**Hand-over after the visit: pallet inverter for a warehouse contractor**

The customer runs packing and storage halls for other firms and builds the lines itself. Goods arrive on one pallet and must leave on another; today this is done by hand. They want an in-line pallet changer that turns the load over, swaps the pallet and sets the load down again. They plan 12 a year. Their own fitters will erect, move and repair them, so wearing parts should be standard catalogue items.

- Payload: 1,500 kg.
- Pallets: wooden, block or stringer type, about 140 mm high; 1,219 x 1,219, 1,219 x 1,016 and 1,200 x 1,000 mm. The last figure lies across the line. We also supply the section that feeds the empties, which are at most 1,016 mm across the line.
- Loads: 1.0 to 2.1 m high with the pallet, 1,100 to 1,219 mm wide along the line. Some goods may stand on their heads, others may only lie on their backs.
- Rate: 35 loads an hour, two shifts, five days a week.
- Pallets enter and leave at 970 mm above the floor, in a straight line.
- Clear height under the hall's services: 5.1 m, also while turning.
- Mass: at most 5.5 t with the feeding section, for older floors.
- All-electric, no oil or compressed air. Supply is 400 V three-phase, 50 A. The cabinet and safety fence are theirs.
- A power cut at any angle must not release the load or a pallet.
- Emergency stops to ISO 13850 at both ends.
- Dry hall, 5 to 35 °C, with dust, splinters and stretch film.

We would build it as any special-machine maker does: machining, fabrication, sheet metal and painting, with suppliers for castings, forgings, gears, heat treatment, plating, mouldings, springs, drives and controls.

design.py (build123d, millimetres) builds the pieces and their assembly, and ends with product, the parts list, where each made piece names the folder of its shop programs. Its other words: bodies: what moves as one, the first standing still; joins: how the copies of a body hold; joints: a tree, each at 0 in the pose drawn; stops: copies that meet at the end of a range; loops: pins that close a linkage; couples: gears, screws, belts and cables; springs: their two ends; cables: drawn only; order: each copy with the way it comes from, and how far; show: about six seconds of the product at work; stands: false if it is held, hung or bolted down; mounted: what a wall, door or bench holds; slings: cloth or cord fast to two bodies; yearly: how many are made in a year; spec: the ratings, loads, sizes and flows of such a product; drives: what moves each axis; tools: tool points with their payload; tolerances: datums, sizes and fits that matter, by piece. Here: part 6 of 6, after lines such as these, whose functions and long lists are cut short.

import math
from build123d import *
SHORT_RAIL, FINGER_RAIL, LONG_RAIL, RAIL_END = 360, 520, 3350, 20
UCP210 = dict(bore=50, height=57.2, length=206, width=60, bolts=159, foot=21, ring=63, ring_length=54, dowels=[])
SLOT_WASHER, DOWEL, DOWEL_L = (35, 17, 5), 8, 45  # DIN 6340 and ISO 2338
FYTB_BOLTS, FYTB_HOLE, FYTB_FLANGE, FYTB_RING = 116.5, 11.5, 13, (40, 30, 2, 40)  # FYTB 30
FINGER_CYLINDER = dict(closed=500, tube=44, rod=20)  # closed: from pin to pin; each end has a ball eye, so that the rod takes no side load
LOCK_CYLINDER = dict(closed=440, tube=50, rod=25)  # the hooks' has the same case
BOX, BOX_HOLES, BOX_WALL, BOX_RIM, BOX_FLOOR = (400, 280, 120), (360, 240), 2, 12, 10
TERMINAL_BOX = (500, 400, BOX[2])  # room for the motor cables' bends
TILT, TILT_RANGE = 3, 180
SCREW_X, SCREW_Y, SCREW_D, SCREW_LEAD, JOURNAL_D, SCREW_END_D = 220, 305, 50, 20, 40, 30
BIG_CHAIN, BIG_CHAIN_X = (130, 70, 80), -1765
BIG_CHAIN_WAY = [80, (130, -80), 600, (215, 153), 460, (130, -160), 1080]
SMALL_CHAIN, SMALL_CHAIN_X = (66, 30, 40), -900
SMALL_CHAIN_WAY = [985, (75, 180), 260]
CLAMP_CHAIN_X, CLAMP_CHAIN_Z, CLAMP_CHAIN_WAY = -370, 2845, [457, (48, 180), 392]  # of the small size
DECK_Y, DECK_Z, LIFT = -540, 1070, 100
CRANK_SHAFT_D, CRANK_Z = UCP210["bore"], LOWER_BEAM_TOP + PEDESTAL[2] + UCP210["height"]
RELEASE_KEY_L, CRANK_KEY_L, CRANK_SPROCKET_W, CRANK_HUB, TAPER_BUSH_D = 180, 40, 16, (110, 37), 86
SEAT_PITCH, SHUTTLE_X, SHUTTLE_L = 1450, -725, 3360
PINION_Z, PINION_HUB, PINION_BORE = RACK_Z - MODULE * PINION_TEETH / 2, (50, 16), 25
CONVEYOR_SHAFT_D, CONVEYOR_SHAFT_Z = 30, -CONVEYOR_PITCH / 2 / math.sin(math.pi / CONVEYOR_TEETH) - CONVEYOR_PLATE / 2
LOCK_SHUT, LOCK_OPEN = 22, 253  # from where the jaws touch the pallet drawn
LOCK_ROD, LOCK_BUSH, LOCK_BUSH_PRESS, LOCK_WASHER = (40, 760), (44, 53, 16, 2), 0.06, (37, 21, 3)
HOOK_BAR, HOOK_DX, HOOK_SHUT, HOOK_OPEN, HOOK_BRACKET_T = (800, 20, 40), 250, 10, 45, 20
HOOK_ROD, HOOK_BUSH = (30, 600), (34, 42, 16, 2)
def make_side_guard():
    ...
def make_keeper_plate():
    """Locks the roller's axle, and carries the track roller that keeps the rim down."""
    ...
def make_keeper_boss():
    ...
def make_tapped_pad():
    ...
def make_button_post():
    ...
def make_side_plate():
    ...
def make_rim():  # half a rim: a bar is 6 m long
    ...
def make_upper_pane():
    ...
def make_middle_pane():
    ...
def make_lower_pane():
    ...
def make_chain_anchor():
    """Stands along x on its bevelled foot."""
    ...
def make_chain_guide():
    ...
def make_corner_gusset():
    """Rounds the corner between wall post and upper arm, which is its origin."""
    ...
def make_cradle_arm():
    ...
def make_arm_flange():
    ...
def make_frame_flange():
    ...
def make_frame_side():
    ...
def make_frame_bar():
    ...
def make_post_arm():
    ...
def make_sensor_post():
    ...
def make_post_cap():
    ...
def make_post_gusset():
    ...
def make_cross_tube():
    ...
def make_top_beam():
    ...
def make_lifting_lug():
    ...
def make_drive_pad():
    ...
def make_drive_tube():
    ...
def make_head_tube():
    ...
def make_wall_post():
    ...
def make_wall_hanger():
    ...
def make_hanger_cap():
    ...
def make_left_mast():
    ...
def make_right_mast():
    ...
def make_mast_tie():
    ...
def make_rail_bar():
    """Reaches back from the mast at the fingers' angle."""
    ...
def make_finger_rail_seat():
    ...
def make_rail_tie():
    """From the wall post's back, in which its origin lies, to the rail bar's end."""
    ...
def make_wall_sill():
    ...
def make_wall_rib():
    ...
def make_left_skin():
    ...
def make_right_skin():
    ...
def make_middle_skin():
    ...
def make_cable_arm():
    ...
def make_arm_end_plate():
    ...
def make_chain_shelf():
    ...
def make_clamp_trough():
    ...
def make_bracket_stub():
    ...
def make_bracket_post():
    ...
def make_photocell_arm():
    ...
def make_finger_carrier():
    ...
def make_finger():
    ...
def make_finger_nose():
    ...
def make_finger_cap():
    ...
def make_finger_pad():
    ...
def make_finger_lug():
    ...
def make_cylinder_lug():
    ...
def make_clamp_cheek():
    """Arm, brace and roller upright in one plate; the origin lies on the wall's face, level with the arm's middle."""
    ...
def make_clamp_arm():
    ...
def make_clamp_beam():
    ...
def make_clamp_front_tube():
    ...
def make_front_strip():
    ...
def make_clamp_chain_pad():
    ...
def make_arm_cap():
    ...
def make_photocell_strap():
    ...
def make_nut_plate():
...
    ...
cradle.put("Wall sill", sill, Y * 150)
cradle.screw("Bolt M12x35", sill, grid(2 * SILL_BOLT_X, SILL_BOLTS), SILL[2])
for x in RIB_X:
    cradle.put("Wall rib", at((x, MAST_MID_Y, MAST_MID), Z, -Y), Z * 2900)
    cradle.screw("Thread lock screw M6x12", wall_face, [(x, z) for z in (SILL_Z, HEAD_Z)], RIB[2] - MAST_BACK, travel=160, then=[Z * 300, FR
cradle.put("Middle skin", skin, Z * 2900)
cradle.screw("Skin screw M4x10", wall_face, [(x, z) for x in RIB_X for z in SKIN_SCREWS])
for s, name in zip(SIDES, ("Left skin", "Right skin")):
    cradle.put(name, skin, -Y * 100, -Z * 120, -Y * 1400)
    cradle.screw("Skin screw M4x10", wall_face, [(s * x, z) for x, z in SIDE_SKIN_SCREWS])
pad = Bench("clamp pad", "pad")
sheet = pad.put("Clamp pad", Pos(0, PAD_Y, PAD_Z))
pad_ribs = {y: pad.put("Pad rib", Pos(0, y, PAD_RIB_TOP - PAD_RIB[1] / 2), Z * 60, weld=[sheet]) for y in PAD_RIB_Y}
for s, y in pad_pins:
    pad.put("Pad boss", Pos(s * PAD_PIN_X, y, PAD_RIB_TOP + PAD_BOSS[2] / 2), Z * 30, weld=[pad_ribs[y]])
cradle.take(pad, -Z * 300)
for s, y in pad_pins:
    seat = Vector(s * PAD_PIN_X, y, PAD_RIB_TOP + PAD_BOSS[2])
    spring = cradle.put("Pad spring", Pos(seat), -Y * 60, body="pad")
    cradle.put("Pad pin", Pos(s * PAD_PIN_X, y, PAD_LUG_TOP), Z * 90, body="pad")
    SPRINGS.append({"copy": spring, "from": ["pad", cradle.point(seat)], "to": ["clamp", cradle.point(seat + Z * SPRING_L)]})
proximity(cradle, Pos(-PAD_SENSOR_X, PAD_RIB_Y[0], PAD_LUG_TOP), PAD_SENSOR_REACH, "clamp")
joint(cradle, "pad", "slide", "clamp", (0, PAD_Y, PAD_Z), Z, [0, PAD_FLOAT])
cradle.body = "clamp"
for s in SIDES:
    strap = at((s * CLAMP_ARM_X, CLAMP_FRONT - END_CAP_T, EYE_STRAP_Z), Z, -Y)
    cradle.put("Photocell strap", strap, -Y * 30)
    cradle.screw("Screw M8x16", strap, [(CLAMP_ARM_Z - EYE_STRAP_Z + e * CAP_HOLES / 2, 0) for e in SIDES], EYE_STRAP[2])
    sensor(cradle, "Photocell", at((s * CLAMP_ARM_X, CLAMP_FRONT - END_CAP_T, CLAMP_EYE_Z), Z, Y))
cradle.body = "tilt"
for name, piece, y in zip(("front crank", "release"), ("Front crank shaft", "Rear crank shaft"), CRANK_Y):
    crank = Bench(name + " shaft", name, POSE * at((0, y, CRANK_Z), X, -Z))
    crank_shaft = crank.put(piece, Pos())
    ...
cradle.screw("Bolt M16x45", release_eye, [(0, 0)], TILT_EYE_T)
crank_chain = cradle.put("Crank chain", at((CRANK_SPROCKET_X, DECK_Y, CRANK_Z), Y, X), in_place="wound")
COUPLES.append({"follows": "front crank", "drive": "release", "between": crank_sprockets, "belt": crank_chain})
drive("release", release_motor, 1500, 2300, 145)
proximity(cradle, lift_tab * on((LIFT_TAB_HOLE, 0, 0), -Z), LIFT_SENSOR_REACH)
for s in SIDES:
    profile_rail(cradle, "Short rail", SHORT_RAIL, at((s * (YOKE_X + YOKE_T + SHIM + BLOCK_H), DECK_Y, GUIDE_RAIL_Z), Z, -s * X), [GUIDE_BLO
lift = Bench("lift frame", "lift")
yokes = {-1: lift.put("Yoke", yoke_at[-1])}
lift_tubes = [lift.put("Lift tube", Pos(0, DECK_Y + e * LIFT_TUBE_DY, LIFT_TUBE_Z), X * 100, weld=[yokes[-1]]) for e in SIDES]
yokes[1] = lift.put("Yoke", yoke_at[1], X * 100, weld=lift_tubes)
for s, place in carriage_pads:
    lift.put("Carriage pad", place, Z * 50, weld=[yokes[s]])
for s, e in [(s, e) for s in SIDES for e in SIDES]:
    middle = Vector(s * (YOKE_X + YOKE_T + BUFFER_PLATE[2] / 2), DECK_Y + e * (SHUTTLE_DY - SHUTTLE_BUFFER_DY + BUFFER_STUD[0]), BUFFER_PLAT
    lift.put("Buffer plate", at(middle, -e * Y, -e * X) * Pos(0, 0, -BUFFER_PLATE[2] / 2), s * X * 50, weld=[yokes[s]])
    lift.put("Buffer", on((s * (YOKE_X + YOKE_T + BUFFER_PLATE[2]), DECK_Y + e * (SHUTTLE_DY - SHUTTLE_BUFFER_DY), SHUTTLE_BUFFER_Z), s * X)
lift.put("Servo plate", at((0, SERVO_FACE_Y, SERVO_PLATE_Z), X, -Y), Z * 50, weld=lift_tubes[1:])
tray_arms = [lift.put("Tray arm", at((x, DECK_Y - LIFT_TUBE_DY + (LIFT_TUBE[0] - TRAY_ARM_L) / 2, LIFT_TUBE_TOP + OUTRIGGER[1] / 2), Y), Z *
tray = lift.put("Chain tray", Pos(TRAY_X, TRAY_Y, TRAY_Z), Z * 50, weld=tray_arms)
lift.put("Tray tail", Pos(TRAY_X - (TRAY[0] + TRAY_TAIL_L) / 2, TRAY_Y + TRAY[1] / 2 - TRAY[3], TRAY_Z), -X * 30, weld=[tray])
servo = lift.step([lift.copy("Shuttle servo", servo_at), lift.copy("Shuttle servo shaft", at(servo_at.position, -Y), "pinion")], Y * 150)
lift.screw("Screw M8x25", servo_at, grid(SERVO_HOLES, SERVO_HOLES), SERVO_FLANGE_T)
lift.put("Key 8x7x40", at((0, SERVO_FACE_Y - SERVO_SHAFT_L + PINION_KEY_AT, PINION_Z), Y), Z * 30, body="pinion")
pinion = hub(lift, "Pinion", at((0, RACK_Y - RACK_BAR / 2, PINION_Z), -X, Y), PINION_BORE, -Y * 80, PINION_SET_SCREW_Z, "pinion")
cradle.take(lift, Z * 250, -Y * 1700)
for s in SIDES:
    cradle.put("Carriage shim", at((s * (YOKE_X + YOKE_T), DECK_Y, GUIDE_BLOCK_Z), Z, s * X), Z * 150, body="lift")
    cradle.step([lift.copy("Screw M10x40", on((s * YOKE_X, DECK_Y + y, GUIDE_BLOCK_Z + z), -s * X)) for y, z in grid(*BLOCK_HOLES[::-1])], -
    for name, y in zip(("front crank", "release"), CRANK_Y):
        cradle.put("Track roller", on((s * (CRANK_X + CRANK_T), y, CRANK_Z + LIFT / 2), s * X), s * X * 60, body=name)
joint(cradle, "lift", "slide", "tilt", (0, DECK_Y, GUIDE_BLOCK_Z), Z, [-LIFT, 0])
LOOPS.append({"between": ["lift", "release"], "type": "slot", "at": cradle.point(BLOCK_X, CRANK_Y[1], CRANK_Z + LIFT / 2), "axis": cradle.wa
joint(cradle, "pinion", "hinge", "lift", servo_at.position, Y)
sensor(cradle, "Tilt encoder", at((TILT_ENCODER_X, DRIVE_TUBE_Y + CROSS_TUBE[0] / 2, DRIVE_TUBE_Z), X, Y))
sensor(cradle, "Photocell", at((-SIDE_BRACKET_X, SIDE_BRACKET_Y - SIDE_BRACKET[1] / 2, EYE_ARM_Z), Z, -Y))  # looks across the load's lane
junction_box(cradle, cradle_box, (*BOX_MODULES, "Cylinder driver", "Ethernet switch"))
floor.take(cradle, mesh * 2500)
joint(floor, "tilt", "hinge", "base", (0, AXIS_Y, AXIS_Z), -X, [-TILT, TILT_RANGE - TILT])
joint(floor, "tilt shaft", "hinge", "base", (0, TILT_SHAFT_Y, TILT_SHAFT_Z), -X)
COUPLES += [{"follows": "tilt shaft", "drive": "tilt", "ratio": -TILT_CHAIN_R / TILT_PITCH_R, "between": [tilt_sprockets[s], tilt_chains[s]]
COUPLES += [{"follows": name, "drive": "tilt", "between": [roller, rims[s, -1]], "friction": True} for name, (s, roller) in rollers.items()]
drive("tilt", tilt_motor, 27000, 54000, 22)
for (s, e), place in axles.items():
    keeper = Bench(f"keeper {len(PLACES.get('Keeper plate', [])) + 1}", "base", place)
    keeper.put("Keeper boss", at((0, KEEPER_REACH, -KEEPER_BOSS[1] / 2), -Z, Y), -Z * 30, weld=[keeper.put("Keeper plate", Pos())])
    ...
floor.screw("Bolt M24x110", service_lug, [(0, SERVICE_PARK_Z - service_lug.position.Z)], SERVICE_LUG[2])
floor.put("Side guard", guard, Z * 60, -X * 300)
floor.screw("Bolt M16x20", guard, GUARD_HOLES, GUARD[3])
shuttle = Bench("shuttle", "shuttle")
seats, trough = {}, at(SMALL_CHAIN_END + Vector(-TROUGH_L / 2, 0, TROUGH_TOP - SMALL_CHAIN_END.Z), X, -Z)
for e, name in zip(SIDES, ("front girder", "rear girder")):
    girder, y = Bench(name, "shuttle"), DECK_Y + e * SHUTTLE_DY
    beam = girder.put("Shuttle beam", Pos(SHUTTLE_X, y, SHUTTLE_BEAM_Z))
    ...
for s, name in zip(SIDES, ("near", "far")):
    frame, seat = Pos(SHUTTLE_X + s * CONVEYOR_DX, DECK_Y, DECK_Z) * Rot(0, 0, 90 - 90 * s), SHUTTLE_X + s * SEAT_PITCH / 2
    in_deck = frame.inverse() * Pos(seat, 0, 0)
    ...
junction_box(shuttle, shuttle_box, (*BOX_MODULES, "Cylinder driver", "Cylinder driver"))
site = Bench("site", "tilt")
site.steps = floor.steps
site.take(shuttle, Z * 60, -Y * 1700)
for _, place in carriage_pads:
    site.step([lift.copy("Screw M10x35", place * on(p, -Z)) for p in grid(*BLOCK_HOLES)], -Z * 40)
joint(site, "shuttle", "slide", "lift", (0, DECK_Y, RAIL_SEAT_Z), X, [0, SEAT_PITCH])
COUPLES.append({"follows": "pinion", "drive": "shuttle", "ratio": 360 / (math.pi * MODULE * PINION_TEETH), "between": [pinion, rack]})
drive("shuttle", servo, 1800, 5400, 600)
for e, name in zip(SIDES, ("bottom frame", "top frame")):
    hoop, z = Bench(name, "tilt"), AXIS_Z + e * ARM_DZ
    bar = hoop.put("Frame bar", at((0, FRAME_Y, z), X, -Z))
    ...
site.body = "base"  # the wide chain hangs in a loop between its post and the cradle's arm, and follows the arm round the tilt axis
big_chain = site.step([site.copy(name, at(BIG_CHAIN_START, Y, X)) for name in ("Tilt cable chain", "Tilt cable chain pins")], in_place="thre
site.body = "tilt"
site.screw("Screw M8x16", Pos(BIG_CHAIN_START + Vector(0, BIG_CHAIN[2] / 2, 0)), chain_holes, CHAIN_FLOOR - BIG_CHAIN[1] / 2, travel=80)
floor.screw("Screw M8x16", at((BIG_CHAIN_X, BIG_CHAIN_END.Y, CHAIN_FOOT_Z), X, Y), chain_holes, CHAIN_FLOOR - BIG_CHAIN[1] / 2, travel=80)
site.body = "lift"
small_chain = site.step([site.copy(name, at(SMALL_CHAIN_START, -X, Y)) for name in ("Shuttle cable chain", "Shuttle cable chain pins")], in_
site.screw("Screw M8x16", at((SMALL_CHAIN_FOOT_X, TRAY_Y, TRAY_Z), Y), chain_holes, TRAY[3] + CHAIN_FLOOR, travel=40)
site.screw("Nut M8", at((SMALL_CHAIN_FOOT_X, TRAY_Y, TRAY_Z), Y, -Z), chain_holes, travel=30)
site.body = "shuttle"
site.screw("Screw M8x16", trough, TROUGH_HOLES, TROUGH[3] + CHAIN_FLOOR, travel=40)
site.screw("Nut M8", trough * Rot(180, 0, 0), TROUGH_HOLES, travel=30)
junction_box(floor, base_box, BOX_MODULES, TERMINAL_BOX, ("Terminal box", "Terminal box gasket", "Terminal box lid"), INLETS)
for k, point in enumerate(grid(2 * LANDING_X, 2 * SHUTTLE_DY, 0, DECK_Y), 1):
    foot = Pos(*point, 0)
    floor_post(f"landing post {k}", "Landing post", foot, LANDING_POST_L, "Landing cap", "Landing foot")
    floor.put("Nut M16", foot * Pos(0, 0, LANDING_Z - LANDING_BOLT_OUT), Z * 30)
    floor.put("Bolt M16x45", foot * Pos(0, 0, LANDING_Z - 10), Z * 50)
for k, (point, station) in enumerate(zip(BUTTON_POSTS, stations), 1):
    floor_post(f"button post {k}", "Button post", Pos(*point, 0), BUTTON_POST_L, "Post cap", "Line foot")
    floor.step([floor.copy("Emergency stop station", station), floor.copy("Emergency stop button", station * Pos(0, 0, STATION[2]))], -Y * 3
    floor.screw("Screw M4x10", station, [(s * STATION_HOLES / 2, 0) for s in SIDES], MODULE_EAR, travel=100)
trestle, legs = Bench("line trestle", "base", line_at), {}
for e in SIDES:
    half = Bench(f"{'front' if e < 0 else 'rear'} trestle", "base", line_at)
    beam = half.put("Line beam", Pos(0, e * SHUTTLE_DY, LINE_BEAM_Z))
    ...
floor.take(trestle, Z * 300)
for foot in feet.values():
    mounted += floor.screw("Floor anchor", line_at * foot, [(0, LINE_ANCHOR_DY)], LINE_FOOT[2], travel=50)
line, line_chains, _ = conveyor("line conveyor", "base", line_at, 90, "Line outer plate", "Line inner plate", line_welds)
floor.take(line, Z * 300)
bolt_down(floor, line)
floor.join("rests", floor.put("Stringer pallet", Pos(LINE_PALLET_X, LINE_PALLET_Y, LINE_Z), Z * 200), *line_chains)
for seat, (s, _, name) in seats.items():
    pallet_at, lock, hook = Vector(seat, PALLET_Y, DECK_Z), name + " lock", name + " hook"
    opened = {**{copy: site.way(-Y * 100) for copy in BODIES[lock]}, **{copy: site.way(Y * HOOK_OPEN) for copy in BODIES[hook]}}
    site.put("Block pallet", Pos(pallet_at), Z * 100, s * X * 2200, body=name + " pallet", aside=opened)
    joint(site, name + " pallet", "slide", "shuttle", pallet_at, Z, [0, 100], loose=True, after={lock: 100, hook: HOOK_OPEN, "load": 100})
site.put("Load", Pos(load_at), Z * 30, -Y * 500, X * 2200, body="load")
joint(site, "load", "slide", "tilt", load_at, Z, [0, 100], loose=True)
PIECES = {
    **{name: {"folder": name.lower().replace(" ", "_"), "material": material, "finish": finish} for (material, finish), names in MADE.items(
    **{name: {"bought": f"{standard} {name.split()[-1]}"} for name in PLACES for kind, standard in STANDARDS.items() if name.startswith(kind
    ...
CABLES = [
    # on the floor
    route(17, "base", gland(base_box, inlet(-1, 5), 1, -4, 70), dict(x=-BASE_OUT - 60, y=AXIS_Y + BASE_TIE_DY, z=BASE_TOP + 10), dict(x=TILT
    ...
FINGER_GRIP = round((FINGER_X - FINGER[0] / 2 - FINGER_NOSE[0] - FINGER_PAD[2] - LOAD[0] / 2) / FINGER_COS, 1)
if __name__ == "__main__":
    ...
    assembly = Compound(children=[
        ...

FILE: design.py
        *placed("Slot washer", make_washer(SLOT_WASHER)),  # Slot washer
        *placed("Bolt M16x50", make_bolt(16, 50)),  # Bolt M16x50
        *placed("Dowel 8x45", make_dowel()),  # Dowel 8x45
        *placed("Bolt M16x45", make_bolt(16, 45)),  # Bolt M16x45
        *placed("Tilt gearmotor", make_tilt_gearmotor()),  # Tilt gearmotor
        *placed("Tilt gearmotor output", make_hollow_shaft(*TILT_OUTPUT)),  # Tilt gearmotor output
        *placed("Side plate", make_side_plate()),  # Side plate
        *placed("Top beam", make_top_beam()),  # Top beam
        *placed("Lifting lug", make_lifting_lug()),  # Lifting lug
        *placed("Cross tube", make_cross_tube()),  # Cross tube
        *placed("Drive tube", make_drive_tube()),  # Drive tube
        *placed("Head tube", make_head_tube()),  # Head tube
        *placed("Lower beam", make_lower_beam()),  # Lower beam
        *placed("Rim", make_rim()),  # Rim
        *placed("Cradle arm", make_cradle_arm()),  # Cradle arm
        *placed("Wall post", make_wall_post()),  # Wall post
        *placed("Corner gusset", make_corner_gusset()),  # Corner gusset
        *placed("Rail tie", make_rail_tie()),  # Rail tie
        *placed("Rail bar", make_rail_bar()),  # Rail bar
        *placed("Left mast", make_left_mast()),  # Left mast
        *placed("Mast tie", make_mast_tie()),  # Mast tie
        *placed("Wall hanger", make_wall_hanger()),  # Wall hanger
        *placed("Hanger cap", make_hanger_cap()),  # Hanger cap
        *placed("Arm flange", make_arm_flange()),  # Arm flange
        *placed("Pedestal", make_pedestal()),  # Pedestal
        *placed("Jack lug", make_jack_lug()),  # Jack lug
        *placed("Nut M12", make_nut(12)),  # Nut M12
        *placed("Guide pad", make_guide_pad()),  # Guide pad
        *placed("Cylinder lug", make_cylinder_lug()),  # Cylinder lug
        *placed("Right mast", make_right_mast()),  # Right mast
        *placed("Drive pad", make_drive_pad()),  # Drive pad
        *placed("Clamp trough", make_clamp_trough()),  # Clamp trough
        *placed("Torque bridge", make_torque_bridge()),  # Torque bridge
        *placed("Sensor tab", make_sensor_tab()),  # Sensor tab
        *placed("Cable arm", make_cable_arm()),  # Cable arm
        *placed("Arm end plate", make_arm_end_plate()),  # Arm end plate
        *placed("Bracket stub", make_bracket_stub()),  # Bracket stub
        *placed("Bracket post", make_bracket_post()),  # Bracket post
        *placed("Photocell arm", make_photocell_arm()),  # Photocell arm
        *placed("Chain anchor", make_chain_anchor()),  # Chain anchor
        *placed("Chain guide", make_chain_guide()),  # Chain guide
        *placed("Cable grommet", make_cable_grommet()),  # Cable grommet
        *placed("Tilt chain", make_tilt_chain()),  # Tilt chain
        *placed("Nut M16", make_nut(16)),  # Nut M16
        *placed("Upper pane", make_upper_pane()),  # Upper pane
        *placed("Pane washer", make_washer(PANE_WASHER)),  # Pane washer
        *placed("Pane screw M6x16", make_pane_screw()),  # Pane screw M6x16
        *placed("Middle pane", make_middle_pane()),  # Middle pane
        *placed("Lower pane", make_lower_pane()),  # Lower pane
        *placed("Clamp beam", make_clamp_beam()),  # Clamp beam
        *placed("Clamp arm", make_clamp_arm()),  # Clamp arm
        *placed("Clamp front tube", make_clamp_front_tube()),  # Clamp front tube
        *placed("Front strip", make_front_strip()),  # Front strip
        *placed("Clamp chain pad", make_clamp_chain_pad()),  # Clamp chain pad
        *placed("Nut plate", make_nut_plate()),  # Nut plate
        *placed("Stop post", make_stop_post()),  # Stop post
        *placed("Stop cap", make_stop_cap()),  # Stop cap
        *placed("Pad lug", make_pad_lug()),  # Pad lug
        *placed("Arm cap", make_arm_cap()),  # Arm cap
        *placed("Clamp cheek", make_clamp_cheek()),  # Clamp cheek
        *placed("Mast roller", make_mast_roller()),  # Mast roller
        *placed("Drive plate", make_drive_plate()),  # Drive plate
        *placed("Plate washer", make_washer(PLATE_WASHER)),  # Plate washer
        *placed("Bolt M12x40", make_bolt(12, 40)),  # Bolt M12x40
        *placed("Bolt M12x35", make_bolt(12, 35)),  # Bolt M12x35
        *placed("Screw support", make_screw_support()),  # Screw support
        *placed("Screw support ring", make_screw_support_ring()),  # Screw support ring
        *placed("Screw M10x35", make_cap_screw(10, 35)),  # Screw M10x35
        *placed("Ball screw", make_ball_screw()),  # Ball screw
        *placed("Ball nut", make_ball_nut()),  # Ball nut
        *placed("Screw lock nut", make_screw_lock_nut()),  # Screw lock nut
        *placed("Top plate", make_top_plate()),  # Top plate
        *placed("Floating support", make_screw_support()),  # Floating support
        *placed("Floating support ring", make_screw_support_ring()),  # Floating support ring
        *placed("Motor plate", make_motor_plate()),  # Motor plate
        *placed("Screw M10x30", make_cap_screw(10, 30)),  # Screw M10x30
        *placed("Clamp motor", make_clamp_motor()),  # Clamp motor
        *placed("Clamp motor shaft", make_clamp_motor_shaft()),  # Clamp motor shaft
        *placed("Screw M8x25", make_cap_screw(8, 25)),  # Screw M8x25

        *placed("Key 8x7x80", make_key(SCREW_END_D, 80)),  # Key 8x7x80
        *placed("Motor pulley", make_motor_pulley()),  # Motor pulley
        *placed("Screw pulley", make_screw_pulley()),  # Screw pulley
        *placed("Clamp belt", make_clamp_belt()),  # Clamp belt
        *placed("Clamp cable chain", cable_chain(SMALL_CHAIN, CLAMP_CHAIN_WAY)),  # Clamp cable chain
        *placed("Finger rail carriage", make_rail_carriage()),  # Finger rail carriage
        *placed("Finger rail", make_profile_rail(FINGER_RAIL)),  # Finger rail
        *placed("Finger rail seat", make_finger_rail_seat()),  # Finger rail seat
        *placed("Seat shim", make_seat_shim()),  # Seat shim
        *placed("Short rail carriage", make_rail_carriage()),  # Short rail carriage
        *placed("Short rail", make_profile_rail(SHORT_RAIL)),  # Short rail
        *placed("Finger carrier", make_finger_carrier()),  # Finger carrier
        *placed("Finger lug", make_finger_lug()),  # Finger lug
        *placed("Finger", make_finger()),  # Finger
        *placed("Finger nose", make_finger_nose()),  # Finger nose
        *placed("Finger cap", make_finger_cap()),  # Finger cap
        *placed("Finger pad", make_finger_pad()),  # Finger pad
        *placed("Electric cylinder", make_electric_cylinder(FINGER_CYLINDER)),  # Electric cylinder
        *placed("Electric cylinder rod", make_electric_cylinder_rod(FINGER_CYLINDER)),  # Electric cylinder rod
        *placed("Cylinder pin", make_cylinder_pin()),  # Cylinder pin
        *placed("Screw M8x20", make_cap_screw(8, 20)),  # Screw M8x20
        *placed("Wall sill", make_wall_sill()),  # Wall sill
        *placed("Wall rib", make_wall_rib()),  # Wall rib
        *placed("Thread lock screw M6x12", make_cap_screw(6, 12)),  # Thread lock screw M6x12
        *placed("Middle skin", make_middle_skin()),  # Middle skin
        *placed("Skin screw M4x10", make_skin_screw()),  # Skin screw M4x10
        *placed("Left skin", make_left_skin()),  # Left skin
        *placed("Right skin", make_right_skin()),  # Right skin
        *placed("Clamp pad", make_clamp_pad()),  # Clamp pad
        *placed("Pad rib", make_pad_rib()),  # Pad rib
        *placed("Pad boss", make_pad_boss()),  # Pad boss
        *placed("Pad spring", make_pad_spring()),  # Pad spring
        *placed("Pad pin", make_pad_pin()),  # Pad pin
        *placed("Photocell strap", make_photocell_strap()),  # Photocell strap
        *placed("Screw M8x16", make_cap_screw(8, 16)),  # Screw M8x16
        *placed("Photocell", make_photocell()),  # Photocell
        *placed("Screw M4x25", make_cap_screw(4, 25)),  # Screw M4x25
        *placed("Front crank shaft", make_front_crank_shaft()),  # Front crank shaft
        *placed("Crank sprocket", make_crank_sprocket()),  # Crank sprocket
        *placed("Crank pillow block", make_pillow_block(UCP210)),  # Crank pillow block
        *placed("Crank pillow block ring", locked_ring(*pillow_ring(UCP210))),  # Crank pillow block ring
        *placed("Key 14x9x40", make_key(CRANK_SHAFT_D, 40)),  # Key 14x9x40
        *placed("Crank", make_crank()),  # Crank
        *placed("Rear crank shaft", make_rear_crank_shaft()),  # Rear crank shaft
        *placed("Key 14x9x180", make_key(CRANK_SHAFT_D, RELEASE_KEY_L)),  # Key 14x9x180
        *placed("Release gearmotor", make_release_gearmotor()),  # Release gearmotor
        *placed("Release gearmotor output", make_hollow_shaft(*RELEASE_OUTPUT)),  # Release gearmotor output
        *placed("Crank chain", make_crank_chain()),  # Crank chain
        *placed("Yoke", make_yoke()),  # Yoke
        *placed("Lift tube", make_lift_tube()),  # Lift tube
        *placed("Carriage pad", make_carriage_pad()),  # Carriage pad
        *placed("Buffer plate", make_buffer_plate()),  # Buffer plate
        *placed("Servo plate", make_servo_plate()),  # Servo plate
        *placed("Tray arm", make_tray_arm()),  # Tray arm
        *placed("Chain tray", make_chain_tray()),  # Chain tray
        *placed("Tray tail", make_tray_tail()),  # Tray tail
        *placed("Shuttle servo", make_shuttle_servo()),  # Shuttle servo
        *placed("Shuttle servo shaft", make_shuttle_servo_shaft()),  # Shuttle servo shaft
        *placed("Key 8x7x40", make_key(PINION_BORE, 40)),  # Key 8x7x40
        *placed("Pinion", make_pinion()),  # Pinion
        *placed("Carriage shim", make_carriage_shim()),  # Carriage shim
        *placed("Screw M10x40", make_cap_screw(10, 40)),  # Screw M10x40
        *placed("Track roller", make_track_roller()),  # Track roller
        *placed("Tilt encoder", make_tilt_encoder()),  # Tilt encoder
        *placed("Junction box", make_junction_box()),  # Junction box
        *placed("Seal washer", make_seal_washer()),  # Seal washer
        *placed("Screw M8x12", make_cap_screw(8, 12)),  # Screw M8x12
        *placed("Terminal strip", make_module(7)),  # Terminal strip
        *placed("Circuit protector", make_module(5)),  # Circuit protector
        *placed("Ethernet switch", make_module(3)),  # Ethernet switch
        *placed("Screw M4x10", make_cap_screw(4, 10)),  # Screw M4x10
        *placed("Remote IO module", make_module(8)),  # Remote IO module
        *placed("Cylinder driver", make_module(4)),  # Cylinder driver
        *placed("Box gasket", make_box_gasket(BOX)),  # Box gasket
        *placed("Box lid", make_box_lid(BOX)),  # Box lid
        *placed("Keeper plate", make_keeper_plate()),  # Keeper plate
        *placed("Keeper boss", make_keeper_boss()),  # Keeper boss
        *placed("Bolt M24x110", make_bolt(24, 110)),  # Bolt M24x110
        *placed("Bolt M12x30", make_bolt(12, 30)),  # Bolt M12x30
        *placed("Side guard", make_side_guard()),  # Side guard
        *placed("Bolt M16x20", make_bolt(16, 20)),  # Bolt M16x20
        *placed("Shuttle beam", make_shuttle_beam()),  # Shuttle beam
        *placed("Deck lug", make_deck_lug()),  # Deck lug
        *placed("Rail strip", make_rail_strip()),  # Rail strip
        *placed("End stop", make_end_stop()),  # End stop
        *placed("Box arm", make_box_arm()),  # Box arm
        *placed("Rail arm", make_rail_arm()),  # Rail arm
        *placed("Shuttle side rail", make_shuttle_side_rail()),  # Shuttle side rail
        *placed("Long rail carriage", make_rail_carriage()),  # Long rail carriage
        *placed("Long rail", make_profile_rail(LONG_RAIL)),  # Long rail
        *placed("Rack strip", make_rack_strip()),  # Rack strip
        *placed("Rack", make_rack()),  # Rack
        *placed("Rack washer", make_washer(RACK_WASHER)),  # Rack washer
        *placed("Screw M8x40", make_cap_screw(8, 40)),  # Screw M8x40
        *placed("Cross bar", make_cross_bar()),  # Cross bar
        *placed("Outer strand plate", make_outer_strand_plate()),  # Outer strand plate
        *placed("Inner strand plate", make_inner_strand_plate()),  # Inner strand plate
        *placed("Chain track", make_chain_track()),  # Chain track
        *placed("Roller rail", make_roller_rail()),  # Roller rail
        *placed("Deck web", make_deck_web()),  # Deck web
        *placed("Anchor pad", make_anchor_pad()),  # Anchor pad
        *placed("Fence shelf", make_fence_shelf()),  # Fence shelf
        *placed("Photocell tab", make_photocell_tab()),  # Photocell tab
        *placed("Pallet fence", make_pallet_fence()),  # Pallet fence
        *placed("Conveyor idler shaft", make_conveyor_idler_shaft()),  # Conveyor idler shaft
        *placed("Conveyor sprocket", make_conveyor_sprocket()),  # Conveyor sprocket
        *placed("Flange bearing", make_flange_bearing()),  # Flange bearing
        *placed("Flange bearing ring", locked_ring(*FYTB_RING)),  # Flange bearing ring
        *placed("Nut M10", make_nut(10)),  # Nut M10
        *placed("Conveyor drive shaft", make_conveyor_drive_shaft()),  # Conveyor drive shaft
        *placed("Key 8x7x25", make_key(CONVEYOR_SHAFT_D, 25)),  # Key 8x7x25
        *placed("Screw M10x25", make_cap_screw(10, 25)),  # Screw M10x25
        *placed("Conveyor chain", make_conveyor_chain()),  # Conveyor chain
        *placed("Key 8x7x70", make_key(CONVEYOR_SHAFT_D, 70)),  # Key 8x7x70
        *placed("Worm gearbox 63", make_worm_gearbox(63)),  # Worm gearbox 63
        *placed("Worm motor 63", make_worm_motor(63)),  # Worm motor 63
        *placed("Worm output 63", make_hollow_shaft(*WORM_OUTPUT)),  # Worm output 63
        *placed("Screw M10x90", make_cap_screw(10, 90)),  # Screw M10x90
        *placed("Lock bush", make_bush(LOCK_BUSH, LOCK_ROD)),  # Lock bush
        *placed("Lock cylinder", make_electric_cylinder(LOCK_CYLINDER)),  # Lock cylinder
        *placed("Lock cylinder rod", make_electric_cylinder_rod(LOCK_CYLINDER)),  # Lock cylinder rod
        *placed("Lock bar", make_lock_bar()),  # Lock bar
        *placed("Lock bracket", make_lock_bracket()),  # Lock bracket
        *placed("Pull bracket", make_pull_bracket()),  # Pull bracket
        *placed("Lock jaw", make_lock_jaw()),  # Lock jaw
        *placed("Lock tongue", make_lock_tongue()),  # Lock tongue
        *placed("Spike", make_spike()),  # Spike
        *placed("Lock rod", make_lock_rod()),  # Lock rod
        *placed("Lock washer", make_washer(LOCK_WASHER)),  # Lock washer
        *placed("Fine bolt M20x60", make_bolt(20, 60)),  # Fine bolt M20x60
        *placed("Hook bush", make_bush(HOOK_BUSH, HOOK_ROD)),  # Hook bush
        *placed("Hook cylinder", make_electric_cylinder(LOCK_CYLINDER)),  # Hook cylinder
        *placed("Hook cylinder rod", make_electric_cylinder_rod(LOCK_CYLINDER)),  # Hook cylinder rod
        *placed("Hook bar", make_hook_bar()),  # Hook bar
        *placed("Hook bracket", make_hook_bracket()),  # Hook bracket
        *placed("Hook rod", make_hook_rod()),  # Hook rod
        *placed("Hook pull bracket", make_hook_pull_bracket()),  # Hook pull bracket
        *placed("Frame bar", make_frame_bar()),  # Frame bar
        *placed("Frame side", make_frame_side()),  # Frame side
        *placed("Frame flange", make_frame_flange()),  # Frame flange
        *placed("Post arm", make_post_arm()),  # Post arm
        *placed("Sensor post", make_sensor_post()),  # Sensor post
        *placed("Post cap", make_post_cap()),  # Post cap
        *placed("Post gusset", make_post_gusset()),  # Post gusset
        *placed("Camera", make_camera()),  # Camera
        *placed("Distance sensor", make_photocell()),  # Distance sensor
        *placed("Chain shelf", make_chain_shelf()),  # Chain shelf
        *placed("Tilt cable chain", cable_chain(BIG_CHAIN, BIG_CHAIN_WAY)),  # Tilt cable chain
        *placed("Tilt cable chain pins", cable_chain_pins(BIG_CHAIN, BIG_CHAIN_WAY)),  # Tilt cable chain pins
        *placed("Shuttle cable chain", cable_chain(SMALL_CHAIN, SMALL_CHAIN_WAY)),  # Shuttle cable chain
        *placed("Shuttle cable chain pins", cable_chain_pins(SMALL_CHAIN, SMALL_CHAIN_WAY)),  # Shuttle cable chain pins
        *placed("Nut M8", make_nut(8)),  # Nut M8
        *placed("Terminal box", make_terminal_box()),  # Terminal box
        *placed("Terminal box gasket", make_box_gasket(TERMINAL_BOX)),  # Terminal box gasket
        *placed("Terminal box lid", make_box_lid(TERMINAL_BOX)),  # Terminal box lid
        *placed("Emergency stop button", make_stop_button()),  # Emergency stop button
        *placed("Supply connector", make_supply_connector()),  # Supply connector
        *placed("Landing post", make_landing_post()),  # Landing post
        *placed("Landing cap", make_tapped_pad()),  # Landing cap
        *placed("Landing foot", make_line_foot()),  # Landing foot
        *placed("Button post", make_button_post()),  # Button post
        *placed("Emergency stop station", make_stop_station()),  # Emergency stop station
        *placed("Line beam", make_line_beam()),  # Line beam
        *placed("Line leg", make_line_leg()),  # Line leg
        *placed("Line foot", make_line_foot()),  # Line foot
        *placed("Line brace", make_line_brace()),  # Line brace
        *placed("Line outer plate", make_line_outer_plate()),  # Line outer plate
        *placed("Line inner plate", make_line_inner_plate()),  # Line inner plate
        *placed("Line rail arm", make_line_rail_arm()),  # Line rail arm
        *placed("Rail gusset", make_rail_gusset()),  # Rail gusset
        *placed("End cover", make_end_cover()),  # End cover
        *placed("Worm gearbox 90", make_worm_gearbox(90)),  # Worm gearbox 90
        *placed("Worm motor 90", make_worm_motor(90)),  # Worm motor 90
        *placed("Worm output 90", make_hollow_shaft(*WORM_OUTPUT)),  # Worm output 90
        *placed("Line side rail", make_line_side_rail()),  # Line side rail
        *placed("Stringer pallet", make_stringer_pallet()),  # Stringer pallet
        *placed("Block pallet", make_block_pallet()),  # Block pallet
        *placed("Load", make_load()),  # Load
    ])

product = {
    "name": "In-line pallet changer",
    "yearly": 12,
    "pieces": PIECES,
    "bodies": BODIES,
    "joins": JOINS,
    "joints": JOINTS,
    "stops": STOPS,
    "couples": COUPLES,
    "loops": LOOPS,
    "springs": SPRINGS,
    "slings": [[big_chain[0], "base", "tilt"], [clamp_chain, "tilt", "clamp"], [small_chain[0], "lift", "shuttle"]],
    "drives": DRIVES,
    "tools": [{"on": seats[0][1][1], "at": site.point(0, DECK_Y, DECK_Z), "payload_kg": 1500}],
    "cables": CABLES,
    "order": floor.steps,
    "show": [{"move": {"clamp": -370, "near fingers": FINGER_GRIP, "far fingers": FINGER_GRIP}, "seconds": 0.8},
             {"move": {"tilt": TILT_RANGE - TILT}, "seconds": 1.6},
             {"move": {"release": 180}, "seconds": 0.4},
             {"move": {"shuttle": SEAT_PITCH}, "seconds": 1},
             {"move": {"release": 0}, "seconds": 0.4},
             {"move": {"tilt": -TILT}, "seconds": 1.6},
             {"move": {"clamp": 0, "near fingers": 0, "far fingers": 0, "near lock": LOCK_OPEN, "far lock": LOCK_OPEN, "near hook": HOOK_OPEN, "far hook": HOOK_OPEN}, "seconds": 0.8},
             {"move": {"near conveyor": -180, "far conveyor": 180, "line conveyor": 180}, "seconds": 0.6}],
    "tolerances": {name: {"general": "ISO 2768-fH"} for name in ("Left skin", "Right skin", "Middle skin", "Wall rib", "Left mast", "Right mast", "Wall post")},
    "stands": False,
    "mounted": mounted,
    "spec": {"grams": 4750000, "volts": 400},  # the grams are too low: with the line conveyor but without cables, the parts add up to about 5450000
}
